We sell science toys through gift and museum shops, and want an Easter line made under contract. We need a wind-up plush chick that hops forward on both feet and makes its own light as it goes.

1. Volume is 200,000 a year. Aim for 2.50 US dollars each, ex works and unpacked.
2. It must look like a soft, fluffy chick from every side, with glossy eyes, an orange beak and orange feet.
3. Outside size with the key: no more than 65 mm wide, 95 mm long and 90 mm high. Mass: no more than 25 g.
4. It is wound by hand from its side. One full winding gives at least 60 hops and carries it at least 0.3 m over a smooth table.
5. Children will overwind it. That must do no harm, and the key must never load the works with more than 0.03 N m.
6. A small light on the crown flashes as the chick lands, and can be seen in a dim room. No battery, no charging and no switch.
7. The parts of the light stay in view on the crown, so that a child can see that nothing is hidden.
8. It is for children over three, to EN 71-1. Eyes and beak must hold a pull of 90 N.
9. With the body held, the feet must bear a push of 30 N from the side.
10. It is used indoors and dry. Fluff from its own coat must not stop it.
11. It needs no upkeep, and we will not repair it.

The designer's answer:

The brief sets two jobs that pull on the same small store of energy: hopping a 25 g toy at least 60 times, and lighting a lamp from nothing but the hopping. I settle the hop first, then see what a landing can give.

**Eighty crank turns from four of the key**

A child will give a key about four turns. With one hop for each turn of a crank, 20:1 gearing makes that about 80 hops. One stage with an 8-tooth pinion would need a 160-tooth wheel, 48 mm across at module 0.3, and the trunk's shell is only 36.5 mm high. Two stages, 40:8 and 32:8, fit a case 12.6 mm thick.

The spring is a 0.15 x 3 mm strip of stainless 301, about 450 mm long. At 1,300 MPa it gives 1,300 x 3 x 0.15² / 6 = 14.6 N mm. The crank then gets 14.6 / 20 = 0.73 N mm, or about 0.5 after friction.

The feet sit on one rocker, and the crank's pin runs in a slot at its top. A connecting rod would do the same, with one more piece and one more joint. The pivot is 13.9 mm from the crank's axis and the throw is 1.9 mm, so the legs swing 7.9 degrees each way. At mid swing the pin stands 12.0 or 15.8 mm from the pivot, so the legs get 0.5 x 12.0 / 1.9 = 3.2 N mm at the worse one. I ask for 2. That is with the spring fully wound. After three turns, or 60 hops, it is down to about 7 N mm, and the legs get 3.2 x 7 / 14.6 = 1.5. Whether that still lifts the feet has to be worked out. If it doesn't, the crank needs a shorter throw, which gives more torque for less swing. With the feet on the table it is the body that nods, and its return swing lifts the feet.

A pivot straight above the legs would lie behind the centre of mass, and the body would swing backward as it rises. I put it 11 mm ahead of them and, by estimate, 4 mm ahead of the centre of mass. A rear toe on each foot guards against rocking over backward as the spring fades.

A star wheel on the crank shaft rocks a loose pallet, whose inertia brakes the train. I expect 17 hops a second at first, slowing to 3.

**Hands stronger than the works**

A fixed outer end would let a child pull the spring's hooks open. A separate slip clutch would cure that with more pieces. Instead, the spring's outer tail only lies in one of two undercut notches in the chamber wall. When the coil goes solid, the tail slips out and clicks into the other. I estimate 16 to 26 N mm for that, against the 30 allowed. It depends on friction, so it has to be measured. A ratchet inside the main gear lets the key be wound without driving the train. Turned the other way, the key does drive it, and nothing limits the torque if the feet are held. So before release the key must get a one-way clutch, which drives the arbor only in winding and runs free backward. That costs another piece and some of the 7 mm of width still in hand. How it is held on the arbor against a child's pull, and how little it drags backward, have still to be worked out.

A hand can also force the legs. The rocker's cross bar meets the case above it, or a hook below it, at 9.5 degrees. The crank pin is at its dead point before that, so the stops don't spare it altogether: they limit the strain to 13.9 x sin 9.5° − 1.9 = 0.4 mm, less the play. I have yet to work out whether pin, fork and crank shaft bear that; if not, the stops must stand closer.

For the 30 N side push, legs, cross bar and cemented feet form a closed frame. Each leg is 3 x 4.6 mm and free for 13.2 mm, so it sees 15 x 13.2 / 2 / 6.9 = 14 MPa. The arm that leans on its bearing lug is worse off, for it takes the whole push. If it were 4 mm high all along, like its eye, that would give 30 x 7.5 / 6 = 38 MPa. The push also tips the frame, which puts 30 x 23 / 19.8 = 35 N up or down on each arm's end, for another 35 x 7.5 / 8 = 33 MPa. At 71 MPa together, ABS would yield, as it does at about 40. So behind the eye the arms are 7 mm high, which leaves 30 x 7.5 / 10.5 + 35 x 7.5 / 24.5 = 32 MPa. The cross bar has to take up the arm's turning, at most 30 x 11 = 330 N mm, and bends with the legs by 15 x 13.2 / 2 = 99 N mm. A bar 3 mm wide would see 330 / 3.9 + 99 / 3.4 = 114 MPa. At 6 mm it is 330 / 15.6 + 99 / 6.8 = 36 MPa. The 35 N also bends each leg fore and aft, by 35 x 11 = 385 N mm, and the cross bar takes a share of that by twisting. As multiples of the modulus of ABS, the leg's stiffness is 24.3 / 13.2 = 1.8 and that of half the bar 0.37 x 25.5 / 8.4 = 1.1. So the leg takes about 240 N mm and sees 240 / 10.6 + 14 = 37 MPa in all. If it had to take the whole, it would see 50 and yield.

**A foot that makes the light**

A magnet and coil could feed the lamp, but they add mass, and a loose magnet is a danger to a child. A standard 27 mm piezo disc weighs under 1 g and costs little. I let it into the soles and glue only the front of its brass. Behind that line the soles rise by 2 degrees, so a landing bends the disc's rear up by 0.6 mm until the heels take the load. The ceramic is on top and is pressed, not pulled.

I estimate a swing of 8.5 V, of which rectifier and LED take 5.4. Each hop then passes 2 x 40 nF x 3.1 V = 0.25 microcoulomb: a dim flash. A bridge rectifier, a 100 nF capacitor, a 1 kilohm resistor and a red LED are soldered straight to each other. That leaves them in view, and the price aim rules out a circuit board that would carry four parts. The two leads leave between the heels in a slack loop, then lie buried in the pile round the tail, along the back and up the nape.

**Soft outside, stiff inside**

A stuffed, sewn body would hold neither the motor nor its shape, so the coat goes on a moulded shell of HIPS, 0.85 mm thick to save mass. It splits along the middle, and a 1.2 mm cuff on the left half laps the right one for cement. Stepped ribs in both halves cradle the motor.

The coat is 5 mm of polyester pile and backing in three pieces: a hood without a seam across the face, and two body panels. They are stretched over pads, punched and glued on, because sewing would take hand time that 2.50 dollars doesn't allow. Their edges meet in the crease of the neck and along the middle.

The price also decides the works. Wheels and cases are moulded, not cut from brass. Main gear, ratchet, spring hub, pallet and crank are acetal; the compound gear and the output pinion are PA6. Case, rocker, feet, key, eyes and beak are ABS, which cements well. The bearing holes of the gear case come from pins in one mould half, so they keep their centres. Arbor, leg axle and crank shaft are cold headed with steps, and what is pressed on stops on a collar, a shoulder or the floor of its bore. They run in plain holes with 0.06 mm of play, or 0.1 mm for the axle, and a trace of silicone grease. The case is closed round the teeth and keeps fluff out.

**Putting it together**

Wheels, shafts and pallet drop into the gear case, and the spring case closes over them. Its pegs enter before crank shaft, pallet post and gear pin have to find their holes. The crank is pressed on, the spring is pushed into its open chamber and the cover is cemented. Then the rocker's slot goes over the crank pin and the axle is pressed in.

The motor is glued into the right shell and the left shell is closed on it. The left panel goes on, then the key. An anvil through a hole in the right shell backs the arbor during that press, so the right panel must wait until after it. Hood, eyes, beak and feet follow. Disc, leads and circuit are soldered and tried as one harness and go on last. The toy can't be opened again, which the brief accepts.

**Against the brief**

- Volume: moulds, headers, a coiler and punches suit 200,000 a year. Gluing the coat by hand is the slow step.
- Price: not costed, so 2.50 dollars is still open. Pieces and hand time must be priced before the moulds are ordered, with the key's clutch and the circuit's cap. Moulded wheels, headed shafts, the glued coat and the missing circuit board serve it.
- Looks: met in form. The coat's joints rely on the pile closing over them, to be seen on first samples.
- Size: met as drawn, at 58 x 86 x 81 mm over key, beak, tail and circuit. The model doesn't have the key's clutch and the circuit's cap yet, and they have to fit into the 7 mm of width and 9 mm of height left.
- Mass: about 22 g by estimate, under 25 but over the 19 g that I aimed for. Clutch and cap come on top, and have to share the 3 g left. To be weighed.
- Hops and distance: about 80 crank turns, and 0.4 m by estimate. Both to be tested, since the last hops fade to a shuffle. Sixty true hops aren't shown, as the legs' torque falls below what I ask before then. It may also tip forward at the very end, in which case the front toes must grow.
- Overwinding: 16 to 26 N mm by estimate. To be tested. The limit of 0.03 N m is missed when the key is forced backward with the feet held.
- Light: no battery, charging or switch, so that part is met. Whether the flash shows in a dim room is to be tested.
- Parts in view: met for the circuit on the crown. The disc is under the feet and its leads are buried in the pile. A dab of glue holds the circuit to the pile, so a child can pick it off. As it could then be swallowed, the toy can't be sold like this: the circuit must go under a clear cap fixed to the shell, and that cap must be pull-tested with eyes and beak, before release. The cap's foothold and the leads' way in have still to be worked out. The crown's wall lies along the pull of the mould, so it can be notched only at the seam, where the cuff and the leads run.
- Eyes, beak and EN 71-1: to be tested.
- Side push of 30 N: not shown yet. My sums give 32 MPa in the rocker's arm, 36 in its cross bar and 37 in its legs, where ABS yields at about 40. The legs' figure rests on an estimate of what the bar takes by twisting, and the figures for arm and bar leave out the twist where arm, leg and bar meet. That twist must be worked out and the arms, legs and bar made thicker to suit, and then it is to be tested.
- Fluff: closed case, to be tested in use. Crank, fork and leg axle run outside it, above the belly's opening, and need a guard if fluff winds round them.
- Upkeep: none needed, so met.

design.py (build123d, millimetres) builds the pieces and their assembly, and ends with product, the parts list, where each made piece names the folder of its shop programs. Its other words: bodies: what moves as one, the first standing still; joins: how the copies of a body hold; joints: a tree, each at 0 in the pose drawn; flexible: thin and springy; loops: pins that close a linkage; couples: gears, screws, belts and cables; followers: pushed along until they touch; springs: their two ends; cables: drawn only; order: each copy with the way it comes from, and how far; show: about six seconds of the product at work; along: threaded on before the wire is fixed; pushed: stays until it is moved on; in_place: wound, tied or threaded where it sits; limbs: a latch, tab or flap that bends as part of its piece; yearly: how many are made in a year; spec: the ratings, loads, sizes and flows of such a product. Part 1 of 2:

FILE: design.py
"""Wind-up plush hopping chick with a piezo-powered LED on its crown. It faces -y; its left side is +x."""
import functools
from math import acos, asin, atan2, cos, degrees, hypot, pi, radians, sin, sqrt, tan

from build123d import *


UP = (Align.CENTER, Align.CENTER, Align.MIN)
DRAFT = 1
SNUG = 0.02  # interference of a steel shaft in plastic, on the diameter
KNURL = 0.1  # a straight knurl's crests stand so much over its seat, on the diameter; each knurl is smaller than every bore that it passes
PIN_PLAY = 0.04  # of the case's pegs and the gear pin in their holes
PLAY = 0.06  # running play of a steel shaft in a precision moulded hole
SLIP = 0.1  # play of what is glued or only laid in
LEAD_IN = 0.3  # chamfer on pegs, shafts and the mouths of bores

# ---- Shell, as front (y, z), rows (y, bottom, top, half width), back (y, z), fullness. The plush on it gives the chick's outline
HEAD = ((-36, 56), ((-34.5, 48.5, 65, 9.5), (-30.5, 45.5, 71, 15), (-22, 44, 72, 16.5), (-13.5, 47.5, 70, 15), (-6, 53, 65, 8.5)), (-3.5, 59), 2.25)
TRUNK = ((-27.5, 37.5), ((-24.5, 29, 46, 11.5), (-16, 20.5, 51, 19), (-2.5, 16.5, 53, 20), (9.5, 17.5, 49, 18), (19.5, 23.5, 45.5, 12.5), (27, 32.5, 44.5, 7.5), (32.5, 39, 45, 5)), (34.5, 42.5), 2.2)
FACE_Y = -35.5  # a flat that the beak seats on
WALL = 0.85
LAP_L, LAP_PLAY = 1.2, 0.05  # a cuff on the left shell laps the right one and is cemented all round: with the butt 300 mm2, which bear over 500 N
BELLY_W, BELLY_TOP, BELLY_LAND, SHUT_DRAFT = 18, 21, 1.5, 3  # the shell's opening under the rocker; degrees where steel shuts on steel
CRADLE_LAP, CRADLE_PLAY, CRADLE_STEP, CRADLE_L, CRADLE_REACH = 2.5, 0.05, 1.4, 18, 17

# ---- Plush: a hood and two body panels of knitted polyester pile, each glued to the shell with its whole backing
# The cloth weighs 200 g a square metre, since its pile is nearly all air: 1.7 g for the three pieces, which makes the toy 22 g
PILE = 5  # depth of pile and backing; the pile is drawn as a soft layer up to its tips, without its fibres
NECK_AT, NECK_SLOPE = (-15, 49.4), 25  # (y, z) and degrees: hood and panels meet in the crease of the neck, and their edges are tucked into it
LEG_HOLE_D, LEG_HOLES_X, BEAK_HOLE_D = 11, (2, 9.5), 9  # punched in each panel, and in the hood, where the knit hugs the beak

# ---- Face
EYE_D, EYE_AT, EYE_RISE = 6.6, (HEAD, 0.285, 78), 1.6  # the bead's centre stands EYE_RISE off the shell, sunk in the pile
EYE_BACK, EYE_STEM_D, EYE_STEM_L, EYE_CORE_D, EYE_WELL_D = 2.7, 3.4, 5.5, 1.5, 7.6
BEAK_Z, BEAK_DROOP = 55.4, 22  # degrees below level
BEAK_D, BEAK_L, BEAK_TIP_D = 8.2, 6.4, 2.8  # from where it leaves the pile
MOUTH_W, MOUTH_AT, MOUTH_DROOP, JAW_L = 0.9, (-2, 2.6), 12, 2.3  # the slit's root, upward and forward from there; the lower jaw is the shorter
RIDGE_W, RIDGE_H = 0.3, 0.1  # the mould's seam along its top
BEAK_ROOT_D, PEG_W, PEG_L, PEG_ROUND, BEAK_HOLLOW_D, BEAK_HOLLOW = 9.4, 6.6, 3.5, 1.6, 4.6, 6

# ---- Piezo disc and feet
DISC_D, DISC_T, CERAMIC_D, CERAMIC_T = 27, 0.12, 20, 0.13  # a standard 27 mm piezo disc
# The disc is let into the soles and glued by its brass only, ahead of HINGE_Y. Behind that the soles rise to the heels, so each landing bends the
# disc up by 0.6 mm until the heel pads take the load. That puts the ceramic under pressure, not tension, and leaves CERAMIC_GAP over it
HINGE_Y, HEEL_RISE, CERAMIC_GAP, DISC_PLAY = -3, 2, 0.15, 0.4  # HEEL_RISE: degrees
RED_PAD, BLACK_PAD, PAD_D = (0.5, 8, DISC_T + CERAMIC_T), (-0.8, 11.7, DISC_T), 2  # solder spots between the heels
LEG_X, LEG_Y = 9.9, 4
# Toes: degrees outward from straight ahead, length, width at the ankle and the tip, height at the ankle and the tip
FRONT_TOES = ((42, 18.5, 5.6, 4, 5.2, 3.2), (8, 20.5, 6.2, 4.8, 5.4, 3.4), (-36, 18.5, 6.4, 5.8, 5.8, 3.6))
REAR_TOE = (196, 14, 5, 4.2, 4.6, 3.6)  # it keeps the chick from rocking over backward as the spring runs down
INSTEP = (-90, 13, 4.4, 4.2, 3.6, 3.4)  # a bar to the other foot, which backs the ceramic against a finger
TOE_ROUND, TOE_WALL, FOOT_GAP = 1.8, 0.95, 0.05
ANKLE_D, ANKLE_H, ANKLE_SOCKET = 7.8, 8.5, 4.5

# ---- Leg rocker
PIVOT_Y, PIVOT_Z, AXLE_D, AXLE_SEAT_D, AXLE_HEAD_D, AXLE_HEAD_T = -7, 23, 1.5, 1.7, 2.8, 0.6
LEG_T, LEG_W, ARM_W, FORK_T = 3, 4.6, 4, 2
ARM_RISE = 3  # the arms are so much higher behind the eye, for a push of 30 N from the side
PIVOT = (-7, -12)  # from the crank shaft, rearward and upward
ARM_L = hypot(*PIVOT)
ARM_LEAN = degrees(atan2(PIVOT[0], -PIVOT[1]))
THROW, CRANK_PIN_D, CRANK_D, CRANK_T = 1.9, 2, 6.2, 1.5
FORK_PLAY, PRONG_W = 0.2, 1.8
SWING = degrees(asin(THROW / ARM_L))  # 7.9 each way
STOP = SWING + 1.6
KNEE = LEG_Y - PIVOT_Y + LEG_W / 2  # from the pivot to the back of legs and cross bar
BAR_W, BAR_H, BAR_ROUND = 6, 2.6, 1.2
HOOK_T, HOOK_GAP, HOOK_LAP = 1.4, 0.5, 0.7

# ---- Spring motor
MODULE, PRESSURE, SHIFT = 0.3, 20, 0.5
PINION_THINNING, WHEEL_THINNING = 0.03, 0.06  # the backlash, on the pitch circle
MAIN_TEETH, SECOND_TEETH, PINION_TEETH = 40, 32, 8
MESH_IN = 0.05  # the bearings stand so much closer than the pitch circles, since the teeth push the wheels across their play: contact ratios of 1.13 and 1.22 under load
FIRST_CENTRES = MODULE * (MAIN_TEETH + PINION_TEETH) / 2 - MESH_IN
SECOND_CENTRES = MODULE * (SECOND_TEETH + PINION_TEETH) / 2 - MESH_IN
SPAN = 12.6  # crank shaft to arbor
SECOND_ANGLE = degrees(acos((SPAN**2 + SECOND_CENTRES**2 - FIRST_CENTRES**2) / (2 * SPAN * SECOND_CENTRES)))
ARBOR_AT = (SPAN, 0)
SECOND_AT = (SECOND_CENTRES * cos(radians(SECOND_ANGLE)), SECOND_CENTRES * sin(radians(SECOND_ANGLE)))
PALLET_AT = (-5.6, 0)
CASE_R, ROOM_R, CASE_WALL, CASE_HALF, FLOOR = 8.5, 7.4, 1, 6.3, 5.3  # FLOOR: the inner faces of the gear case and the spring's cover
PARTITION_Z = 1  # the spring case's floor is the partition; this is its face toward the gears
SPRING_ROOM_Z = PARTITION_Z + CASE_WALL
END_PLAY = 0.1  # at each end of a wheel
THRUST_H, THRUST_W = 0.3, 0.8  # low bosses round the shafts, which keep the wheels' faces and gate marks off the walls
EAR_AT = (8.6, 2.8)  # the rear ear, from the arbor
CASE_PEGS = ((-9.2, 1.5), (SPAN + EAR_AT[0], EAR_AT[1]))
COVER_PEGS, COVER_FROM = ((SPAN - 6.9, 6.6), (SPAN - 6.9, -6.6)), 2.2
CASE_BOSS_D, CASE_PEG_D, CASE_PEG_L = 4.2, 1.4, 2.4
LUG_D, LUG_NECK_W = 4, 2.2
BAR_TOP = (-PIVOT[1] - CASE_R - KNEE * sin(radians(STOP))) / cos(radians(STOP))
# Ribs of each shell: centre and radius of what they bear on, and their direction from it; each runs on into the wall
CRADLE = (((0, 0), CASE_R, 97), (CASE_PEGS[0], CASE_BOSS_D / 2, 232), (ARBOR_AT, CASE_R, 55), (ARBOR_AT, CASE_R, -50))
ARBOR_D, ARBOR_SEAT_D, KEY_SEAT_D, COLLAR_D, COLLAR_FROM, COLLAR_TO = 2, 2.2, 1.8, 3.2, 1.1, 1.8
SHAFT_D, CRANK_SEAT_D, SHAFT_COLLAR_D, SHAFT_COLLAR_T, POST_D = 1.2, 1, 2.2, 0.4, 1.5
PIN_D, PIN_L, PIN_FROM, PIN_ROOM, PIN_BOSS_D = 1, 8, -6.9, 0.35, 2.8  # ISO 2338: 7.75 to 8.25 long, so it enters the partition 0.95 or more and never bottoms there
SECOND_FACE, MAIN_FACE = -3.5, -3.2  # where the wheel of the compound gear ends, and where the main gear begins
MAIN_W, MAIN_RIM_R, WEB_T, GEAR_HUB_D, GEAR_HUB_TOP, RATCHET_HUB_D = 2.7, 5.4, 0.9, 3.5, -1.2, 4.2  # the main gear's bore runs on past the middle of its teeth
CLICK_TEETH, CLICK_ROOT_R, CLICK_CREST_R = 12, 4.65, 4.2
PAWL_R, PAWL_T, PAWL_FROM, PAWL_TO, PAWL_HEAD = 3.55, 0.8, 15, 140, 22
STAR_TEETH, STAR_TIP_R, STAR_ROOT_R, STAR_LAND = 10, 3.9, 2.8, 1.5
NOSE_R, NOSE_ANGLE, NOSE_ROUND = 4, 63, 0.3
PALLET_IN_R, PALLET_OUT_R, PALLET_ANGLE, PALLET_HUB_D = 5, 6.5, 100, 3
HUB_D, HUB_FLAT = 6.6, 1.6  # the flat is the ramp that leads the spring's inner hook under its nose
STRIP_T, STRIP_W, STRIP_E, STRIP_STRESS = 0.15, 3, 193000, 1300  # MPa; the stress is that of the wound spring, all along it
PACK_HALF_TURNS, PACK_PITCH, SPRING_TURN = 21, 0.22, 6  # run down, the 450 mm of strip lie packed against the chamber's wall
HOOK_R, TAB_ANGLE, TAB_L, TAIL_L = 0.7, 135, 0.7, 0.6  # the inner hook with its tab, and the outer tail
COIL_IN_R, COIL_OUT_R = HUB_D / 2 + STRIP_T / 2 + 0.02, ROOM_R - STRIP_T / 2 - 0.02
# Overwinding: the tail only lies in one of two notches. Up to 12 N mm the strip presses it in; as the coil goes solid the pull turns inward, and at
# 16 to 26 N mm (friction 0.1 to 0.4) the tail slips off the undercut ledge and clicks into the other notch. The hooks would open at 100 N mm
NOTCH_R, NOTCH_W, NOTCH_RAMP, NOTCH_UNDERCUT = 8.75, 1.1, 28, 10  # its floor; the ramp's end and the undercut in degrees
WIND_TURNS = 4  # 14.6 N mm wound, 10 after two turns, 7 after three and 4 at the end; through 20:1, 80 hops, most of them of 0.5 to 1.5 mm, and 0.4 m forward

# ---- Wing key on the left flank; it is pressed on until its bore bottoms on the arbor, and its wing then clears the pile
KEY_X, KEY_L, KEY_D, KEY_GRIP, KEY_GAP = 15, 17.5, 4.2, 6, 0.4
WING_SPAN, WING_H, WING_T = 13, 6.5, 1.6

# ---- Circuit on the crown, drawn about the middle of the rectifier
CLUSTER_AT = (0, -29, 79.1)
BRIDGE = (3, 3, 1.8)  # MicroDIL package, with pins 1.27 apart
LEAD_PITCH, LEAD_Z, LEAD_W, LEAD_T, LEAD_L = 1.27, -0.3, 0.6, 0.2, 1  # the pins are drawn straight
JOINT_X = 1.15  # the solder lies on the pins' outer sides
CHIP_L, CHIP_W, RESISTOR_T, LED_T, CHIP_GAP = 2, 1.25, 0.55, 0.8, 0.3  # size 0805
CAPACITOR, CAPACITOR_AT, CAPACITOR_LEAD_D = (3.2, 3.2, 1.6), (-1, 0, -1.75), 0.45
SOLDER_D, WIRE_D = 1.4, 0.9

# ---- Places
CRANK_Y, CRANK_Z = PIVOT_Y - PIVOT[0], PIVOT_Z - PIVOT[1]
ARBOR_Y = CRANK_Y + SPAN
MOTOR = Plane(origin=(0, CRANK_Y, CRANK_Z), x_dir=(0, 1, 0), z_dir=(1, 0, 0))
SEAM = Plane.YZ


def mirrored(v):
    return Vector(-v.X, v.Y, v.Z)


def polar(r, angle):
    return r * cos(radians(angle)), r * sin(radians(angle))


# ---------------------------------------------------------------- skin


@functools.cache
def outline(lobe):
    """A closed curve along the back of a lobe and home along its belly; its x carries the half width."""
    front, rows, back, _ = lobe
    points = [(0, *front), *((w, y, top) for y, _, top, w in rows), (0, *back), *((-w, y, low) for y, low, _, w in reversed(rows))]
    return Edge.make_spline(points, periodic=True, parameters=[2 * k / len(points) for k in range(len(points) + 1)]).geom_adaptor()


def on_shell(lobe, along, angle):
    top, low = Vector(outline(lobe).Value(along)), Vector(outline(lobe).Value(2 - along))
    up, side = polar(1, angle)
    full = (abs(up) ** lobe[3] + abs(side) ** lobe[3]) ** (-1 / lobe[3])
    return Vector(top.X * full * side, top.Y, (top.Z + low.Z + (top.Z - low.Z) * full * up) / 2)


def off_shell(lobe, along, angle, rise):
    """The point that stands so far off the shell's outside: along runs from 0 at the front to 1, angle from the top toward the left."""
    lengthwise = on_shell(lobe, along + 0.001, angle) - on_shell(lobe, along - 0.001, angle)
    around = on_shell(lobe, along, angle + 0.1) - on_shell(lobe, along, angle - 0.1)
    return on_shell(lobe, along, angle) - lengthwise.cross(around).normalized() * rise


@functools.cache
def lofted(lobe, rise):
    """A lobe, lofted through its sections so far off the shell's outside."""
    steps, spokes, sections = 4 * (len(lobe[1]) + 1), 24, []
    for k in range(steps + 1):
        points = [off_shell(lobe, min(max(k / steps, 0.008), 0.992), 270 + 360 * (j + 0.5) / spokes, rise) for j in range(spokes)]
        if k in (0, steps):
            points = [Vector(p.X, sum(q.Y for q in points) / spokes, p.Z) for p in points]
        sections.append(Wire([Edge.make_spline(points, periodic=True, parameters=list(range(spokes + 1)))]))
    return Solid.make_loft(sections)


@functools.cache
def skin(rise, past=0):
    """The left half of head and trunk so far off the shell's outside, reaching `past` over the seam."""
    with BuildPart() as half:
        for lobe in (TRUNK, HEAD):
            add(lofted(lobe, rise).split(SEAM.offset(-past)))
        split(bisect_by=FACE.offset(rise), keep=Keep.BOTTOM)
    return half.part


FACE = Plane((0, FACE_Y, BEAK_Z), x_dir=(1, 0, 0), z_dir=(0, -1, 0))
NECK = Plane((0, *NECK_AT), x_dir=(1, 0, 0), z_dir=(0, *polar(1, 90 + NECK_SLOPE)))
EYE_CENTRE = off_shell(*EYE_AT, EYE_RISE)
EYE_WAY = off_shell(*EYE_AT, 1) - on_shell(*EYE_AT)
EYE_SEAT = Plane(EYE_CENTRE - Vector(EYE_BACK, 0, 0), x_dir=(0, 1, 0), z_dir=(1, 0, 0))


def rod(start, end, d):
    start, end = Vector(start), Vector(end)
    with BuildPart() as part:
        with Locations(Plane(start, z_dir=end - start)):
            Cylinder(d / 2, (end - start).length, align=UP)
    return part.part


def lead_in(at, d, face, way, size=LEAD_IN):
    """The countersink of a bore along z, which goes in from that face toward `way`."""
    with BuildPart() as mouth:
        with Locations(Plane((*at, face), z_dir=(0, 0, way))):
            Cone(d / 2 + size, d / 2, size, align=UP)
    return mouth.part


def cradle_rib():
    """A stepped rib that takes the motor by its rim and its face, and runs into the shell's side and its back or belly; x points away from the motor."""
    with BuildPart() as rib:
        with BuildSketch(Plane.XY.offset(CASE_HALF - CRADLE_LAP)):
            Rectangle(CRADLE_REACH, WALL, align=(Align.MIN, Align.CENTER))
        extrude(amount=CRADLE_L, taper=-DRAFT * 0.55)
        chamfer(rib.edges().group_by(Axis.Z)[0].sort_by(Axis.X)[0], 2 * LEAD_IN)
        with BuildSketch(Plane.XY.offset(CASE_HALF + SLIP)):
            with Locations((-CRADLE_STEP, 0)):
                Rectangle(2 * CRADLE_STEP, WALL, align=(Align.MIN, Align.CENTER))
        extrude(amount=CRADLE_L - CRADLE_LAP, taper=-DRAFT * 0.55)
    return rib.part


def trunk_section(rise, plane):
    return lofted(TRUNK, rise).split(SEAM.offset(-0.4)).split(plane, Keep.BOTTOM).faces().filter_by(plane)[0]


@functools.cache
def shell_room():
    """The room inside the left shell: what the wall, the sockets for eye and beak and the motor's cradle leave free."""
    with BuildPart() as fittings:
        for rise, d in ((WALL, EYE_WELL_D), (EYE_STEM_L + WALL, EYE_STEM_D + SLIP)):
            with Locations(EYE_SEAT.offset(-rise)):
                Cone(d / 2 + WALL, d / 2 + WALL + 12 * tan(radians(DRAFT)), 12, align=UP)
        with BuildSketch(SEAM.offset(LAP_L)):  # two shelves, which the beak's peg is glued between
            with Locations((FACE_Y + PEG_L, BEAK_Z)), GridLocations(0, PEG_W + SLIP + WALL + 0.1, 1, 2):
                Rectangle(PEG_L + 1, WALL, align=(Align.MAX, Align.CENTER))
        extrude(amount=CRADLE_L, taper=-DRAFT * 0.55)
        for centre, r, way in CRADLE:
            with Locations(MOTOR), Locations(centre), PolarLocations(r + CRADLE_PLAY, 1, way):
                add(cradle_rib())
    with BuildPart() as room:
        add(skin(-WALL, 0.5))
        extrude(trunk_section(-WALL / 2, NECK), 2 * WALL, both=True)  # it blunts the ridge inside the neck
        land = Plane((0, CRANK_Y, BELLY_TOP + BELLY_LAND), x_dir=(1, 0, 0), z_dir=(0, 0, 1))  # and this the upper edge of the belly's opening
        extrude(trunk_section(0.02 - WALL, land) & Face.make_rect(4 * CRADLE_L, BELLY_W - 2, land), BELLY_LAND, dir=(0, 0, -1))
        add(fittings.part, mode=Mode.SUBTRACT)
    return room.part


def through(middle, way, d, reach=PILE):
    """A hole through the plush: where it starts outside, where it ends, and its diameter."""
    return Vector(middle) + Vector(way) * reach, Vector(middle) - Vector(way) * reach, d


def shell_openings():
    """The opening under the rocker, and a hole on the arbor's axis. That takes the key; in the right shell it lets an anvil back the arbor while the key is pressed on."""
    with BuildPart() as openings:
        with BuildSketch(SEAM.offset(-2 * LAP_L)):
            with Locations((CRANK_Y, BELLY_TOP)):
                RectangleRounded(BELLY_W, 12, 2, align=(Align.CENTER, Align.MAX))
        extrude(amount=CRADLE_L + 2 * LAP_L, taper=-SHUT_DRAFT)
        with BuildSketch(SEAM.offset(KEY_X - 2)), Locations((ARBOR_Y, CRANK_Z)):
            Circle(KEY_D / 2 + KEY_GAP)
        extrude(amount=KEY_GRIP, taper=-SHUT_DRAFT)
    return openings.part


def beak_notch():
    with BuildPart() as notch:
        with BuildSketch(FACE):
            RectangleRounded(PEG_W + SLIP, PEG_W + SLIP, PEG_ROUND)
        extrude(amount=-PEG_L)
    return notch.part


def seam_face(rise, x=0):
    """The outline along the seam, so far off the shell's outside, set at x."""
    return skin(rise).faces().filter_by(SEAM).sort_by(Axis.X)[0].moved(Location((x, 0, 0)))


def seam_cuff():
    """A band round the left shell's rim, under the plush, which reaches over the right shell and has a lead-in. It leaves the beak's seat free."""
    with BuildPart() as cuff:
        extrude(seam_face(LAP_PLAY + WALL, WALL), WALL + LAP_L, dir=(-1, 0, 0))
        extrude(seam_face(LAP_PLAY), LAP_L - LEAD_IN, dir=(-1, 0, 0), mode=Mode.SUBTRACT)
        loft([seam_face(LAP_PLAY, LEAD_IN - LAP_L), seam_face(LAP_PLAY + LEAD_IN, -LAP_L)], ruled=True, mode=Mode.SUBTRACT)
        extrude(seam_face(-WALL / 2), WALL, dir=(1, 0, 0), mode=Mode.SUBTRACT)
        with Locations(FACE):
            Box(BEAK_ROOT_D, BEAK_ROOT_D + 2 * LEAD_IN, 4 * WALL, mode=Mode.SUBTRACT)
        add(shell_openings(), mode=Mode.SUBTRACT)
    return cuff.part


def eye_well():
    """The bead's seat and its socket, along the mould's pull."""
    with BuildPart() as well:
        with Locations(EYE_SEAT):
            Cone(EYE_WELL_D / 2, EYE_WELL_D / 2 + 12 * tan(radians(DRAFT)), 12, align=UP)
            add(lead_in((0, 0), EYE_STEM_D + SLIP, 0, -1))
        with BuildSketch(EYE_SEAT):
            Circle((EYE_STEM_D + SLIP) / 2)
        extrude(amount=-EYE_STEM_L)
    return well.part


@functools.cache
def shell_half():
    with BuildPart() as shell:
        add(skin(0))
        for hollow in (shell_openings(), beak_notch(), shell_room(), eye_well()):
            add(hollow, mode=Mode.SUBTRACT)
    return shell.part


def make_shell_left():
    with BuildPart() as shell:
        add(shell_half())
        add(seam_cuff())
    return shell.part


def make_shell_right():
    with BuildPart() as shell:
        add(shell_half())
        mirror(about=SEAM, mode=Mode.REPLACE)
    return shell.part


def panel_holes(left):
    """The holes that are punched in a body panel, drawn on the left."""
    key_hole = through((KEY_X + KEY_GRIP / 2, ARBOR_Y, CRANK_Z), (1, 0, 0), KEY_D + 4 * KEY_GAP, 8)
    return [*(through((x, LEG_Y, BELLY_TOP - PILE), (0, 0, -1), LEG_HOLE_D, 7) for x in LEG_HOLES_X), *[key_hole] * left]


def hood_holes():
    eye = through(off_shell(*EYE_AT, PILE / 2), EYE_WAY, EYE_D, PILE * 0.7)
    return [eye, (mirrored(eye[0]), mirrored(eye[1]), EYE_D), through(FACE.offset(PILE / 2).origin, FACE.z_dir, BEAK_HOLE_D, PILE * 0.7)]


def plush_panel(left):
    with BuildPart() as panel:
        add(lofted(TRUNK, PILE).split(SEAM))
        add(lofted(TRUNK, 0).split(SEAM.offset(-0.5)), mode=Mode.SUBTRACT)
        split(bisect_by=NECK, keep=Keep.BOTTOM)
        for hole in panel_holes(left):
            add(rod(*hole), mode=Mode.SUBTRACT)
    return panel.part


def make_plush_left():
    """Over one half of trunk and tail; its edges butt on those of the other pieces, and the pile closes over the joints."""
    return plush_panel(True)


def make_plush_right():
    with BuildPart() as panel:
        add(plush_panel(False))
        mirror(about=SEAM, mode=Mode.REPLACE)
    return panel.part


def whole_head(rise):
    return lofted(HEAD, rise).split(FACE.offset(rise), Keep.BOTTOM)


def make_plush_hood():
    """One piece over the whole head, so that the face has no seam."""
    with BuildPart() as hood:
        add(whole_head(PILE))
        add(whole_head(0), mode=Mode.SUBTRACT)
        split(bisect_by=NECK)
        for hole in hood_holes():
            add(rod(*hole), mode=Mode.SUBTRACT)
    return hood.part


# ---------------------------------------------------------------- face


def make_eye():
    """A glossy bead on a cored stem, about the face that it seats on."""
    with BuildPart() as bead:
        with Locations((0, 0, EYE_BACK)):
            Sphere(EYE_D / 2)
        split(bisect_by=Plane.XY)
        with Locations((0, 0, LEAD_IN - EYE_STEM_L)):
            Cylinder(EYE_STEM_D / 2, EYE_STEM_L, align=UP)
            chamfer(bead.edges().group_by(Axis.Z)[0], LEAD_IN)
            Cylinder(EYE_CORE_D / 2, EYE_STEM_L + EYE_BACK, align=UP, mode=Mode.SUBTRACT)
    return bead.part


def beak_hollow():
    with BuildPart() as hollow:
        with Locations((0, 0, -PEG_L)):
            Cone(BEAK_HOLLOW_D / 2, BEAK_HOLLOW_D / 2 - 0.5, PEG_L + BEAK_HOLLOW, align=UP)
    return hollow.part


def beak_profile(more=0):
    """Half of the cone's section, from the tips of the pile forward, and back to the shell."""
    back, waist = (BEAK_D / 2 + 2 + more, -2 * PILE), ((BEAK_D + BEAK_TIP_D) / 4 + 0.25 + more, BEAK_L / 2)
    with BuildSketch() as profile:
        with BuildLine():
            Polyline((BEAK_TIP_D / 2 + more, BEAK_L - more), (0, BEAK_L - more), (0, back[1]), back)
            Spline(back, (BEAK_D / 2 + more, 0), waist, (BEAK_TIP_D / 2 + more, BEAK_L - more))
        make_face()
        fillet(profile.vertices().group_by(Axis.Y)[-1].sort_by(Axis.X)[-1], BEAK_TIP_D / 3)
    return profile.sketch


def make_beak():
    """A blunt, drooping cone that stands on the shell and reaches through the pile, with y upward. Its square peg is glued between the shells."""
    with BuildPart() as cone:
        with BuildSketch(Plane.XZ):
            add(beak_profile())
        revolve(axis=Axis.Z)
        with BuildSketch(Plane.YZ):
            add(beak_profile(RIDGE_H))
        extrude(amount=RIDGE_W / 2, both=True)
    with BuildPart() as beak:
        add(cone.part.moved(Location((0, 0, PILE), (BEAK_DROOP, 0, 0))))
        Cylinder(BEAK_ROOT_D / 2, 2 * (PILE + BEAK_L), align=UP, mode=Mode.INTERSECT)
        with BuildSketch(Plane.YZ):  # the mouth, and the shorter lower jaw
            with Locations(Location((MOUTH_AT[0], PILE + MOUTH_AT[1]), MOUTH_DROOP)):
                RectangleRounded(MOUTH_W, BEAK_L, MOUTH_W / 3, align=(Align.CENTER, Align.MIN))
                with Locations((0, JAW_L)):
                    Rectangle(BEAK_D, BEAK_L, align=(Align.MAX, Align.MIN))
        extrude(amount=BEAK_D, both=True, mode=Mode.SUBTRACT)
        with BuildSketch():
            RectangleRounded(PEG_W, PEG_W, PEG_ROUND)
        extrude(amount=-PEG_L)
        chamfer(beak.edges().group_by(Axis.Z)[0], LEAD_IN)
        add(beak_hollow(), mode=Mode.SUBTRACT)
    return beak.part


# ---------------------------------------------------------------- legs and feet


def toe(angle, length, root_w, tip_w, root_h, tip_h, inset=0):
    """A toe from the middle of the ankle; with inset, the hollow under it."""
    with BuildPart() as part:
        with BuildSketch():
            Polygon((-root_w / 2 + inset, 0), (-tip_w / 2 + inset, inset - length), (tip_w / 2 - inset, inset - length), (root_w / 2 - inset, 0), align=None)
        extrude(amount=root_h + 1, taper=2 * DRAFT)
        split(bisect_by=Plane((0, 0, root_h - inset), z_dir=(0, tip_h - root_h, length)), keep=Keep.BOTTOM)
        fillet([e for e in part.edges() if e.center().Z > 0.1 and e.center().Y < -1], TOE_ROUND - inset)
    return part.part.rotate(Axis.Z, angle)


def foot_hollow():
    with BuildPart() as hollow:
        for sizes in (*FRONT_TOES, REAR_TOE, INSTEP):
            add(toe(*sizes, inset=TOE_WALL))
        Cylinder(ANKLE_D / 2 - TOE_WALL, 1, align=UP)
        with Locations((0, 0, ANKLE_H - ANKLE_SOCKET - TOE_WALL)):
            Box(LEG_T + SLIP + 2 * TOE_WALL, LEG_W + SLIP + 2 * TOE_WALL, ANKLE_H, align=UP, mode=Mode.SUBTRACT)
        split(bisect_by=Plane.YZ.offset(FOOT_GAP / 2 + TOE_WALL - LEG_X))
    return hollow.part


def sole_relief():
    """Under a foot: the seat of the disc's brass, the room over its ceramic, and the rise toward the heel, whose pad stands down behind the disc."""
    clear = DISC_T + CERAMIC_T + CERAMIC_GAP
    rim, slope = (DISC_D + DISC_PLAY) / 2 - HINGE_Y, tan(radians(HEEL_RISE))
    pad = rim + clear
    with BuildPart() as relief:
        with Locations((-LEG_X, -LEG_Y)):
            Cylinder((DISC_D + DISC_PLAY) / 2, DISC_T, align=UP)
            Cylinder(CERAMIC_D / 2 + DISC_PLAY, clear - 0.02, align=UP)
        with BuildSketch(Plane.YZ):
            with Locations((HINGE_Y - LEG_Y, 0)):
                Polygon((0, 0), (DISC_D, 0), (DISC_D, DISC_D * slope), (pad, pad * slope), (rim, clear + rim * slope), (0, clear), align=None)
        extrude(amount=DISC_D, both=True)
    return relief.part


def make_foot_left():
    """The inner toe and the instep end in flats, where they are cemented to those of the other foot."""
    with BuildPart() as foot:
        with BuildSketch():
            Circle(ANKLE_D / 2)
        extrude(amount=ANKLE_H, taper=1.5 * DRAFT)
        fillet(foot.edges().group_by(Axis.Z)[-1], 0.5)
        for sizes in (*FRONT_TOES, REAR_TOE, INSTEP):
            add(toe(*sizes))
        split(bisect_by=Plane((FOOT_GAP / 2 - LEG_X, 0, 0), z_dir=(1, 0, -tan(radians(DRAFT * 0.6)))))
        add(foot_hollow(), mode=Mode.SUBTRACT)
        add(sole_relief(), mode=Mode.SUBTRACT)
        with Locations((0, 0, ANKLE_H - ANKLE_SOCKET)):
            Box(LEG_T + SLIP, LEG_W + SLIP, ANKLE_H, align=UP, mode=Mode.SUBTRACT)
    return foot.part


def make_foot_right():
    with BuildPart() as foot:
        add(make_foot_left())
        mirror(about=Plane.YZ, mode=Mode.REPLACE)
    return foot.part


def between_legs(reach=30):
    """The room between the legs, which widens by the draft each way from the middle of the cross bar."""
    x, y, wider = LEG_X - LEG_T / 2, KNEE - BAR_W / 2, reach * tan(radians(DRAFT * 0.6))
    side = [(x + wider, y - reach), (x, y), (x + wider, y + reach)]
    with BuildPart() as room:
        with BuildSketch():
            Polygon(*side, *[(-a, b) for a, b in reversed(side)], align=None)
        extrude(amount=reach, both=True)
    return room.part


def make_leg_rocker():
    """Both legs, each on an arm from the pivot; the cross bar at their knees; on the right, the fork for the crank pin."""
    drop, inner = PIVOT_Z - ANKLE_H + ANKLE_SOCKET, LEG_X - LEG_T / 2
    slot_w = CRANK_PIN_D + FORK_PLAY
    fork_x, fork_from, fork_to = slot_w / 2 + PRONG_W, ARM_L - THROW - 2.8, ARM_L + THROW + 1.5
    fork = [(ARM_W / 2, 0), (ARM_W / 2, fork_from - 2), (fork_x, fork_from), (fork_x, fork_to)]
    with BuildPart() as rocker:
        for side in (1, -1):
            with BuildSketch(Plane.YZ.offset(side * LEG_X)) as leg:
                Polygon((0, ARM_W / 2), (0, -ARM_W / 2), (KNEE - LEG_W, -ARM_W / 2), (KNEE - LEG_W, -drop), (KNEE, -drop), (KNEE, ARM_W / 2 + ARM_RISE), (ARM_RISE, ARM_W / 2 + ARM_RISE), align=None)
                fillet(leg.vertices().sort_by_distance((KNEE - LEG_W, -ARM_W / 2, 0))[0], BAR_ROUND)
                chamfer(leg.vertices().group_by(Axis.Y)[0], 2 * LEAD_IN)
                Circle(ARM_W / 2)
            extrude(amount=LEG_T / 2, both=True)
        with BuildSketch(Plane.YZ.offset(-inner)):
            with Locations(Rot(0, 0, ARM_LEAN)):
                Polygon(*fork, *[(-a, b) for a, b in reversed(fork)], align=None)
                with Locations((0, ARM_L + 2)):
                    SlotCenterToCenter(2 * (THROW + 2.3), slot_w, rotation=90, mode=Mode.SUBTRACT)
        extrude(amount=-FORK_T)
        add(between_legs(), mode=Mode.SUBTRACT)
        with BuildSketch(Plane.XZ.offset(-KNEE)):  # the cross bar, rounded into the legs
            with Locations((0, BAR_TOP)):
                Rectangle(2 * LEG_X, BAR_H + BAR_ROUND, align=(Align.CENTER, Align.MAX))
            with Locations((0, BAR_TOP - BAR_H)):
                RectangleRounded(2 * (inner + 0.1), 4 * BAR_ROUND, BAR_ROUND, align=(Align.CENTER, Align.MAX), mode=Mode.SUBTRACT)
        extrude(amount=BAR_W)
        for side, d in ((1, AXLE_SEAT_D - SNUG), (-1, AXLE_D + PIN_PLAY)):
            add(rod((0, 0, 0), (side * AXLE_L, 0, 0), d), mode=Mode.SUBTRACT)
        with Locations(Plane.YZ):
            add(lead_in((0, 0), AXLE_SEAT_D - SNUG, AXLE_L / 2, -1), mode=Mode.SUBTRACT)
    return rocker.part


def pin(d, length, edge=LEAD_IN):
    with BuildPart() as part:
        Cylinder(d / 2, length, align=UP)
        chamfer(part.edges().filter_by(GeomType.CIRCLE), edge)
    return part.part


WHEEL_FROM, WHEEL_TO = END_PLAY - FLOOR, PARTITION_Z - END_PLAY
RATCHET_FROM, WHEEL_TOP, HUB_TOP = MAIN_FACE + WEB_T + END_PLAY, WHEEL_TO - THRUST_H, FLOOR - THRUST_H - END_PLAY
STAR_TOP, PINION_TOP = WHEEL_TO - SHAFT_COLLAR_T, MAIN_FACE + MAIN_W + THRUST_H
AXLE_L = 2 * LEG_X + LEG_T
CRANK_FACE = -CASE_HALF - 2 * END_PLAY - CRANK_T
LUG_TO = LEG_X - LEG_T / 2 - END_PLAY
# Headed shafts, as the z of the first end and each step's diameter and end. All that is pressed on stops on a collar, a shoulder or its bore's floor
AXLE = (-AXLE_L / 2, (AXLE_D, AXLE_L / 2 - LEG_T + 0.4), (AXLE_SEAT_D, AXLE_L / 2), (AXLE_HEAD_D, AXLE_L / 2 + AXLE_HEAD_T))
ARBOR = (-CASE_HALF - 0.6, (ARBOR_D, GEAR_HUB_TOP + 0.2), (ARBOR_SEAT_D, COLLAR_FROM), (COLLAR_D, COLLAR_TO), (ARBOR_SEAT_D, HUB_TOP - 0.1), (ARBOR_D, KEY_X - 0.5), (KEY_SEAT_D, KEY_X + KEY_GRIP))
CRANK_SHAFT = (CRANK_FACE, (CRANK_SEAT_D, CRANK_FACE + CRANK_T), (SHAFT_D, STAR_TOP), (SHAFT_COLLAR_D, WHEEL_TO), (SHAFT_D, SPRING_ROOM_Z + 2 * THRUST_H))


def shaft_profile(start, *steps):
    """(r, z) from one end of the axis round to the other, with both ends chamfered."""
    corners = [corner for (d, end), begin in zip(steps, (start, *(end for _, end in steps))) for corner in ((d / 2, begin), (d / 2, end))]
    (r0, z0), *middle, (r1, z1) = corners
    return [(0, z0), (r0 - LEAD_IN * 2 / 3, z0), (r0, z0 + LEAD_IN), *middle, (r1, z1 - LEAD_IN), (r1 - LEAD_IN * 2 / 3, z1), (0, z1)]


def shaft(sizes):
    with BuildPart() as part:
        with BuildSketch(Plane.XZ):
            Polygon(*shaft_profile(*sizes), align=None)
        revolve(axis=Axis.Z)
    return part.part


def make_leg_axle():
    """Fast in the rocker's left eye, by a knurl under its head; it runs in the lugs of the case."""
    return shaft(AXLE)


def make_arbor():
    """The ratchet is pressed up to its collar from the right and the hub from the left; the key's seat is small enough to pass both hub and bearing."""
    return shaft(ARBOR)


def make_crank_shaft():
    """The output pinion is pressed up to its collar, and the crank up to the shoulder, flush with the end."""
    return shaft(CRANK_SHAFT)


def make_gear_pin():
    return pin(PIN_D, PIN_L, PIN_D / 10)


# ---------------------------------------------------------------- motor case


def case_outline():
    with BuildSketch() as sketch:
        with Locations((SPAN / 2, 0)):
            SlotCenterToCenter(SPAN, 2 * CASE_R)
        with Locations(*CASE_PEGS):
            Circle(CASE_BOSS_D / 2)
    return sketch.sketch


def stop_hook():
    """About the pivot: it hangs from the case behind the cross bar, and its ledge lies where the bar's underside comes down."""
    under = BAR_TOP - BAR_H
    tip, heel = (tuple(Vector(x, under).rotate(Axis.Z, -STOP))[:2] for x in (KNEE - HOOK_LAP, KNEE + 2 * HOOK_GAP))
    front, back, top, low = KNEE + HOOK_GAP, KNEE + HOOK_GAP + HOOK_T, -PIVOT[1] - ROOM_R, heel[1] - HOOK_T
    with BuildSketch() as hook:
        Polygon((front, top), (front, heel[1]), tip, (tip[0], low), (back, low), (back, top), align=None)
    return hook.sketch


def peg_holes(pegs, slots):
    """So many of the two holes are slots along the line that joins them."""
    way = degrees(atan2(pegs[1][1] - pegs[0][1], pegs[1][0] - pegs[0][0]))
    with BuildSketch() as holes:
        with Locations(*pegs):
            Circle((CASE_PEG_D + PIN_PLAY) / 2)
        with Locations(*pegs[:slots]):
            SlotCenterToCenter(3 * SLIP, CASE_PEG_D + PIN_PLAY, rotation=way)
    return holes.sketch


def case_block(way):
    """One side of the case as a solid, from the joint outward, with two ears, the lug for the leg axle and the stop hook."""
    with BuildPart() as block:
        with BuildSketch(Plane.XY.offset(PARTITION_Z)):
            add(case_outline())
            with Locations(PIVOT):
                Circle(LUG_D / 2)
                add(stop_hook())
                with Locations(Rot(0, 0, ARM_LEAN)):
                    Rectangle(LUG_NECK_W, ARM_L - ROOM_R, align=(Align.CENTER, Align.MIN))
        extrude(amount=way * CASE_HALF - PARTITION_Z, taper=DRAFT * 0.6)
        add(rod((*PIVOT, way * CASE_HALF), (*PIVOT, way * LUG_TO), LUG_D - 2 * SLIP - 0.1))
        with Locations(PIVOT):
            Hole((AXLE_D + SLIP) / 2)
        add(lead_in(PIVOT, AXLE_D + SLIP, max(way * LUG_TO, PARTITION_Z), -1), mode=Mode.SUBTRACT)
    return block.part


def case_room():
    with BuildSketch() as room:
        with Locations((SPAN / 2, 0)):
            SlotCenterToCenter(SPAN, 2 * ROOM_R)
    return room.sketch


def thrust_boss(at, shaft_d, face, way):
    return rod((*at, face), (*at, face + way * THRUST_H), shaft_d + 2 * THRUST_W)


def bore(at, d, mouth, end, size=LEAD_IN):
    """A bore along z, with a lead-in at its mouth."""
    with BuildPart() as hole:
        add(rod((*at, mouth), (*at, end), d))
        add(lead_in(at, d, mouth, 1 if end > mouth else -1, size))
    return hole.part


def make_gear_case():
    with BuildPart() as case:
        add(case_block(-1))
        with BuildSketch(Plane.XY.offset(PARTITION_Z)):
            add(case_room())
        extrude(amount=-FLOOR - PARTITION_Z, taper=DRAFT * 0.6, mode=Mode.SUBTRACT)
        fillet(case.faces().filter_by(Plane.XY).sort_by(Axis.Z)[2].edges(), CASE_WALL / 4)
        with Locations((*PALLET_AT, -CASE_HALF)):
            add(pin(POST_D, CASE_HALF + SPRING_ROOM_Z))
        add(thrust_boss(SECOND_AT, PIN_D, -FLOOR, 1))
        add(rod((*SECOND_AT, -CASE_HALF), (*SECOND_AT, PIN_FROM - CASE_WALL * 0.8), PIN_BOSS_D))
        add(bore(SECOND_AT, PIN_D - SNUG / 2, THRUST_H - FLOOR, PIN_FROM), mode=Mode.SUBTRACT)
        for at, d in ((ARBOR_AT, ARBOR_D), ((0, 0), SHAFT_D)):
            add(bore(at, d + PLAY, -FLOOR, -CASE_HALF), mode=Mode.SUBTRACT)
        with BuildSketch(Plane.XY.offset(PARTITION_Z)):
            add(peg_holes(CASE_PEGS, slots=2))  # the pegs set the spring case across, and the gear pin between them sets it lengthwise
        extrude(amount=-CASE_PEG_L - LEAD_IN, mode=Mode.SUBTRACT)
        for at in CASE_PEGS:
            add(lead_in(at, CASE_PEG_D + SLIP, PARTITION_Z, -1), mode=Mode.SUBTRACT)
    return case.part


def spring_chamber():
    """About the arbor: round, with two notches. Each has a rounded, undercut ledge for the spring's tail, and a ramp behind it."""
    nose_r, nose_x = HOOK_R - STRIP_T / 2 - 0.02, COIL_OUT_R + HOOK_R
    foot = nose_r - (NOTCH_R - nose_x) * tan(radians(NOTCH_UNDERCUT))
    with BuildSketch() as notch:
        Polygon((ROOM_R - 1, 0), (nose_x, 0), (nose_x, nose_r), (NOTCH_R, foot), (NOTCH_R - 0.1, foot + NOTCH_W), polar(ROOM_R - 0.1, NOTCH_RAMP), align=None)
        with Locations((nose_x, 0)):
            Circle(nose_r, mode=Mode.SUBTRACT)
    with BuildSketch() as chamber:
        Circle(ROOM_R)
        with PolarLocations(0, 2, SPRING_TURN):
            add(notch.sketch)
    return chamber.sketch


def front_bay():
    """The empty room of the spring case ahead of the chamber."""
    with BuildSketch() as bay:
        add(case_room())
        split(bisect_by=Plane.YZ.offset(SPAN - CASE_R), keep=Keep.BOTTOM)
        with Locations((SPAN - EAR_AT[0], -EAR_AT[1])):  # the wall round the front notch
            Circle(CASE_BOSS_D / 2, mode=Mode.SUBTRACT)
    return bay.sketch


def pocket(sketch, at=(0, 0)):
    """A drafted pocket in the spring case, from the partition up."""
    floor = Plane.XY.offset(SPRING_ROOM_Z)
    with BuildPart() as room:
        with BuildSketch(floor), Locations(at):
            add(sketch)
        extrude(amount=CASE_HALF - SPRING_ROOM_Z)
        draft(room.faces().filter_by(Plane.XY, reverse=True), floor, -DRAFT * 0.6)
    return room.part


def make_spring_case():
    """Its floor is the partition over the gears, and its pegs find the gear case before any shaft enters. The chamber is open upward, so the spring is hooked on in view."""
    with BuildPart() as case:
        add(case_block(1))
        add([pocket(front_bay()), pocket(spring_chamber(), ARBOR_AT)], mode=Mode.SUBTRACT)
        with Locations((COVER_FROM - 3 * SLIP, 0, FLOOR)):
            Box(2 * SPAN, 3 * SPAN, CASE_HALF, align=(Align.MIN, Align.CENTER, Align.MIN), mode=Mode.SUBTRACT)
        with Locations(*[(*at, FLOOR - 1) for at in COVER_PEGS]):
            add(pin(CASE_PEG_D, CASE_HALF - FLOOR + 1))
        with Locations(*[(*at, PARTITION_Z - CASE_PEG_L) for at in CASE_PEGS]):
            add(pin(CASE_PEG_D, CASE_PEG_L + CASE_WALL / 2))
        add([thrust_boss((0, 0), SHAFT_D, SPRING_ROOM_Z, 1), thrust_boss(PALLET_AT, POST_D, PARTITION_Z, -1)])
        add(rod((*SECOND_AT, PARTITION_Z), (*SECOND_AT, PINION_TOP + END_PLAY), PIN_BOSS_D))
        for at, d, mouth, end in ((ARBOR_AT, HUB_D + 4 * SLIP, PARTITION_Z, FLOOR), ((0, 0), SHAFT_D + PLAY, PARTITION_Z, FLOOR), (PALLET_AT, POST_D + SLIP, PARTITION_Z - THRUST_H, FLOOR),
                                  (SECOND_AT, PIN_D + PIN_PLAY, PINION_TOP + END_PLAY, PIN_FROM + PIN_L + PIN_ROOM)):
            add(bore(at, d, mouth, end), mode=Mode.SUBTRACT)
    return case.part


def make_spring_cover():
    with BuildPart() as cover:
        with BuildSketch(Plane.XY.offset(FLOOR)):
            add(case_outline())
            split(bisect_by=Plane.YZ.offset(COVER_FROM))
            add(peg_holes(COVER_PEGS, slots=1), mode=Mode.SUBTRACT)
        extrude(amount=CASE_HALF - FLOOR)
        add(thrust_boss(ARBOR_AT, ARBOR_D, FLOOR, -1))
        add(bore(ARBOR_AT, ARBOR_D + PLAY, FLOOR - THRUST_H, CASE_HALF), mode=Mode.SUBTRACT)
    return cover.part


# ---------------------------------------------------------------- wheels


def gear(teeth):
    """Involute teeth, one of them on +x. Pinions are shifted out and wheels in by the same amount."""
    shift = SHIFT if teeth == PINION_TEETH else -SHIFT
    pitch_r = MODULE * teeth / 2
    base_r, root_r = pitch_r * cos(radians(PRESSURE)), pitch_r + MODULE * (shift - 1.25)
    tip_r = pitch_r + MODULE * min(1 + shift, 1.3)  # a pinion's tips are shortened to keep a land
    thick = MODULE * (pi / 2 + 2 * shift * tan(radians(PRESSURE))) - (PINION_THINNING if teeth == PINION_TEETH else WHEEL_THINNING)

    def involute(r):
        return tan(acos(base_r / r)) - acos(base_r / r)

    radii = [base_r + (tip_r - base_r) * (k / 4) ** 1.5 for k in range(5)]
    flank = [(r, degrees(thick / 2 / pitch_r + involute(pitch_r) - involute(r))) for r in radii]
    with BuildSketch() as sketch:
        with BuildLine():
            for k in range(teeth):
                mid, step = 360 * k / teeth, 360 / teeth
                for side in (-1, 1):
                    Line(polar(root_r, mid + side * flank[0][1]), polar(base_r, mid + side * flank[0][1]))
                    Spline([polar(r, mid + side * half) for r, half in flank])
                Line(polar(tip_r, mid - flank[-1][1]), polar(tip_r, mid + flank[-1][1]))
                Line(polar(root_r, mid + flank[0][1]), polar(root_r, mid + step - flank[0][1]))
        make_face()
    return sketch.sketch


def make_main_gear():
    """Loose on the arbor, with the ratchet's teeth inside its rim; their chamfer leads the pawls in."""
    step = 360 / CLICK_TEETH
    with BuildPart() as wheel:
        with BuildSketch(Plane.XY.offset(MAIN_FACE)):
            add(gear(MAIN_TEETH))
        extrude(amount=MAIN_W)
        add(rod((0, 0, MAIN_FACE), (0, 0, WHEEL_TOP), 2 * MAIN_RIM_R))
        with BuildSketch(Plane.XY.offset(MAIN_FACE + WEB_T)):
            Polygon(*[p for k in range(CLICK_TEETH) for p in (polar(CLICK_ROOT_R, PAWL_TO + k * step), polar(CLICK_CREST_R, PAWL_TO + k * step))], align=None)
        extrude(amount=FLOOR, mode=Mode.SUBTRACT)
        add(lead_in((0, 0), 2 * (CLICK_CREST_R - 0.05), WHEEL_TOP, -1, CLICK_ROOT_R - CLICK_CREST_R + 0.1), mode=Mode.SUBTRACT)
        add(rod((0, 0, WHEEL_FROM), (0, 0, GEAR_HUB_TOP), GEAR_HUB_D))
        add(bore((0, 0), ARBOR_D + PLAY, GEAR_HUB_TOP, WHEEL_FROM), mode=Mode.SUBTRACT)
    return wheel.part


def make_ratchet():
    """Two springy pawls, which give way while the key is wound and push the main gear when it is let go."""
    inner, outer = PAWL_R - PAWL_T / 2, PAWL_R + PAWL_T / 2
    with BuildSketch() as pawl:
        with BuildLine():
            ThreePointArc(polar(outer, PAWL_FROM), polar(outer, 90), polar(outer, PAWL_TO - PAWL_HEAD))
            Polyline(polar(outer, PAWL_TO - PAWL_HEAD), polar(CLICK_ROOT_R - 0.03, PAWL_TO), polar(inner + 0.3, PAWL_TO), polar(inner, PAWL_TO - PAWL_HEAD))
            ThreePointArc(polar(inner, PAWL_TO - PAWL_HEAD), polar(inner, 90), polar(inner, PAWL_FROM))
            Line(polar(inner, PAWL_FROM), polar(outer, PAWL_FROM))
        make_face()
        with Locations(polar(outer / 2, PAWL_FROM)):
            RectangleRounded(outer + 0.05, 1.4, 0.4, rotation=PAWL_FROM)
    with BuildPart() as ratchet:
        with BuildSketch(Plane.XY.offset(RATCHET_FROM)):
            with PolarLocations(0, 2):
                add(pawl.sketch)
            Circle(GEAR_HUB_D / 2 + 2 * END_PLAY, mode=Mode.SUBTRACT)
        extrude(amount=WHEEL_TOP - RATCHET_FROM)
        add(rod((0, 0, GEAR_HUB_TOP + END_PLAY), (0, 0, COLLAR_FROM), RATCHET_HUB_D))
        add(bore((0, 0), ARBOR_SEAT_D - SNUG, COLLAR_FROM, RATCHET_FROM), mode=Mode.SUBTRACT)
    return ratchet.part


def make_spring_hub():
    """The spring's inner hook lies round a nose that is undercut by 45 degrees, and the next turn shuts it in."""
    nose, nose_r = Vector(COIL_IN_R - HOOK_R, 0), HOOK_R - STRIP_T / 2 - 0.02
    flank = nose + Vector(polar(nose_r, -TAB_ANGLE))
    floor = flank + Vector(polar(TAB_L + 0.1, -TAB_ANGLE - 90))
    with BuildPart() as hub:
        add(rod((0, 0, COLLAR_TO), (0, 0, HUB_TOP), HUB_D))
        chamfer(hub.edges().group_by(Axis.Z)[-1], LEAD_IN)
        with BuildSketch():
            Polygon((HUB_D, 0), (nose.X, 0), (flank.X, flank.Y), (floor.X, floor.Y), (HUB_FLAT, floor.Y - 0.1), (HUB_FLAT, -HUB_D), (HUB_D, -HUB_D), align=None)
            with Locations(nose):
                Circle(nose_r, mode=Mode.SUBTRACT)
        extrude(amount=FLOOR, mode=Mode.SUBTRACT)
        add(bore((0, 0), ARBOR_SEAT_D - SNUG, COLLAR_TO, HUB_TOP, LEAD_IN * 2 / 3), mode=Mode.SUBTRACT)
    return hub.part


def make_compound_gear():
    with BuildPart() as wheel:
        with BuildSketch(Plane.XY.offset(SECOND_FACE)):
            add(gear(SECOND_TEETH))
        extrude(amount=WHEEL_FROM + THRUST_H - SECOND_FACE)
        with BuildSketch(Plane.XY.offset(SECOND_FACE)):
            add(gear(PINION_TEETH))
        extrude(amount=PINION_TOP - SECOND_FACE)
        add(bore((0, 0), PIN_D + PLAY, WHEEL_FROM + THRUST_H, PINION_TOP), mode=Mode.SUBTRACT)
    return wheel.part


def make_output_pinion():
    """The last pinion, in one piece with the governor's star wheel."""
    step = 360 / STAR_TEETH
    with BuildPart() as wheel:
        with BuildSketch(Plane.XY.offset(WHEEL_FROM)):
            add(gear(PINION_TEETH))
        extrude(amount=MAIN_FACE - WHEEL_FROM)
        with BuildSketch(Plane.XY.offset(MAIN_FACE)):
            Polygon(*[p for k in range(STAR_TEETH) for p in (polar(STAR_TIP_R, k * step - STAR_LAND), polar(STAR_TIP_R, k * step + STAR_LAND), polar(STAR_ROOT_R, (k + 0.5) * step))], align=None)
        extrude(amount=STAR_TOP - MAIN_FACE)
        add(bore((0, 0), SHAFT_D - SNUG, STAR_TOP, WHEEL_FROM), mode=Mode.SUBTRACT)
    return wheel.part

def make_pallet():
    """An anchor about its post. Its two noses are three and a half teeth apart, so the star wheel rocks it; its long arms give the inertia that brakes."""
    with BuildPart() as pallet:
        with BuildSketch(Plane.XY.offset(MAIN_FACE)):
            with Locations((-PALLET_AT[0], 0)):
                Circle(PALLET_OUT_R)
                Circle(PALLET_IN_R, mode=Mode.SUBTRACT)
                Polygon((0, 0), *[polar(2 * ROOM_R, 180 + k * PALLET_ANGLE / 2) for k in range(-2, 3)], align=None, mode=Mode.INTERSECT)
                for side in (1, -1):
                    with BuildSketch(mode=Mode.PRIVATE) as nose:
                        with Locations(polar(NOSE_R, 180 + side * NOSE_ANGLE)):
                            Circle(NOSE_ROUND)
                        with Locations(polar(PALLET_IN_R + 0.6, 180 + side * (NOSE_ANGLE - 1.5))):
                            Circle(2 * NOSE_ROUND)
                        make_hull()
                    add(nose.sketch)
        extrude(amount=WHEEL_TOP - MAIN_FACE)
        with Locations((0, 0, WHEEL_FROM)):
            Cylinder(PALLET_HUB_D / 2, WHEEL_TOP - WHEEL_FROM, align=UP)
        add(bore((0, 0), POST_D + SLIP, WHEEL_FROM, WHEEL_TOP), mode=Mode.SUBTRACT)
    return pallet.part


def make_crank():
    reach = LEG_X - LEG_T / 2 + FORK_T + 0.3
    with BuildPart() as crank:
        with Locations((0, 0, CRANK_FACE)):
            Cylinder(CRANK_D / 2, CRANK_T, align=UP)
        with Locations((THROW, 0, -reach)):
            add(pin(CRANK_PIN_D, reach + CRANK_FACE + CRANK_T / 2))
        add(bore((0, 0), CRANK_SEAT_D - SNUG, CRANK_FACE + CRANK_T, CRANK_FACE, LEAD_IN / 6), mode=Mode.SUBTRACT)
    return crank.part


def coil_radii():
    """Half turns, run down: one on the hub, two across the chamber, and the pack at its wall."""
    pack = [COIL_OUT_R - k * PACK_PITCH / 2 for k in range(PACK_HALF_TURNS, -1, -1)]
    crossings = [COIL_IN_R, COIL_IN_R, (COIL_IN_R + pack[0]) / 2, *pack]
    return [(a + b) / 2 for a, b in zip(crossings, crossings[1:])]


def coil_preloads():
    """Degrees by which each half turn closes (+) or opens (-) out of its chamber. The first grips the hub; the others reach STRIP_STRESS when they are wound tight."""
    length, free_radii = 0, []
    for r in coil_radii():
        wound_r = sqrt((HUB_D / 2) ** 2 + (length + pi * r / 2) * STRIP_T / pi)
        free_radii.append(1 / (1 / wound_r - 2 * STRIP_STRESS / STRIP_E / STRIP_T) if length else HUB_D / 2 - STRIP_T)
        length += pi * r
    return [round(180 * (r / free - 1)) for r, free in zip(coil_radii(), free_radii)]


TAB_WAY = Vector(polar(1, 90 - TAB_ANGLE))
TAB_TIP = Vector(COIL_IN_R - HOOK_R, 0) + Vector(polar(HOOK_R, -TAB_ANGLE)) - TAB_WAY * TAB_L
TAIL_TIP = (COIL_OUT_R + HOOK_R + TAIL_L, HOOK_R)


def make_mainspring():
    """From the hook for the hub to the tail, which is bent outward into a notch of the chamber."""
    with BuildPart() as spring:
        with BuildSketch():
            with BuildLine() as strip:
                end = Line(TAB_TIP, TAB_TIP + TAB_WAY * TAB_L)
                for r, angle in ((HOOK_R, TAB_ANGLE), *((r, 180) for r in coil_radii()), (HOOK_R, -90)):
                    end = JernArc(end @ 1, end % 1, r, angle)
                Line(end @ 1, end @ 1 + (end % 1) * TAIL_L)
            make_face(strip.wire().offset_2d(STRIP_T / 2).edges())
        extrude(amount=STRIP_W / 2, both=True)
    return spring.part


def make_key():
    with BuildPart() as key:
        Cylinder(KEY_D / 2, KEY_L - KEY_D / 2, align=UP)
        fillet(key.edges().group_by(Axis.Z)[-1], KEY_D / 2 - 0.4)
        with BuildSketch(Plane.XZ):
            with Locations((0, KEY_L - WING_H / 2)):
                SlotOverall(WING_SPAN, WING_H)
        extrude(amount=WING_T / 2, both=True)
        add(bore((0, 0), KEY_SEAT_D - SNUG, 0, KEY_GRIP), mode=Mode.SUBTRACT)
    return key.part


# ---------------------------------------------------------------- bought electric parts


def make_piezo_plate():
    with BuildPart() as plate:
        Cylinder(DISC_D / 2, DISC_T, align=UP)
    return plate.part


def make_piezo_ceramic():
    with BuildPart() as ceramic:
        Cylinder(CERAMIC_D / 2, CERAMIC_T, align=UP)
    return ceramic.part


def make_rectifier():
    """Its alternating inputs point rearward, its plus and minus forward."""
    with BuildPart() as bridge:
        Box(*BRIDGE)
        chamfer(bridge.edges().filter_by(Axis.Z), 0.2)
        with Locations((LEAD_PITCH / 2, 0, LEAD_Z), (-LEAD_PITCH / 2, 0, LEAD_Z)):
            Box(LEAD_W, BRIDGE[1] + 2 * LEAD_L, LEAD_T)
    return bridge.part


def chip(side, thickness):
    with BuildPart() as part:
        with Locations((side * (CHIP_L + CHIP_GAP) / 2, (CHIP_W - BRIDGE[1]) / 2, BRIDGE[2] / 2)):
            Box(CHIP_L, CHIP_W, thickness, align=UP)
    return part.part


def make_resistor():
    return chip(-1, RESISTOR_T)


def make_led():
    return chip(1, LED_T)


JOINT_Y = BRIDGE[1] / 2 + LEAD_L * 0.75


def make_capacitor():
    """A dipped ceramic capacitor under the rectifier; its leads bend up to the plus and minus pins."""
    with BuildPart() as capacitor:
        with Locations(CAPACITOR_AT):
            Box(*CAPACITOR)
        fillet(capacitor.edges(), CAPACITOR[2] * 0.45)
        for side in (1, -1):
            knee = (side * JOINT_X, -JOINT_Y, CAPACITOR_AT[2] + 0.3)
            add(rod((CAPACITOR_AT[0] + side * 0.7, -0.5, CAPACITOR_AT[2]), knee, 0.9))
            with Locations(knee):
                Sphere(0.52)
                Cylinder(CAPACITOR_LEAD_D / 2, LEAD_Z - LEAD_T / 2 - knee[2], align=UP)
    return capacitor.part


def solder(*beads):
    """A joint: beads of solder, run together round the parts that they wet."""
    with BuildPart() as joint:
        for at, d in beads:
            with Locations(at):
                Sphere(d / 2)
        add([make_rectifier(), make_resistor(), make_led(), make_capacitor()], mode=Mode.SUBTRACT)
    return joint.part


def output_solder(side):
    chip_end = (side * (CHIP_L + CHIP_GAP), -BRIDGE[1] / 2 + 0.3, BRIDGE[2] / 2 + 0.2)
    return solder(((side * JOINT_X, -JOINT_Y, LEAD_Z), SOLDER_D), ((side * (JOINT_X + 0.7), -JOINT_Y + 0.4, 0.4), SOLDER_D * 0.85), (chip_end, SOLDER_D * 0.9))


def make_solder_plus():
    return output_solder(-1)


def make_solder_minus():
    return output_solder(1)


def make_solder_link():
    return solder(((0, (CHIP_W - BRIDGE[1]) / 2, BRIDGE[2] / 2 + 0.6), SOLDER_D * 0.75))


def make_solder_pad():
    with BuildPart() as pad:
        Sphere(PAD_D / 2)
        split(bisect_by=Plane.XY)
    return pad.part


def make_solder_input():
    return solder(((-JOINT_X, JOINT_Y, LEAD_Z), SOLDER_D))
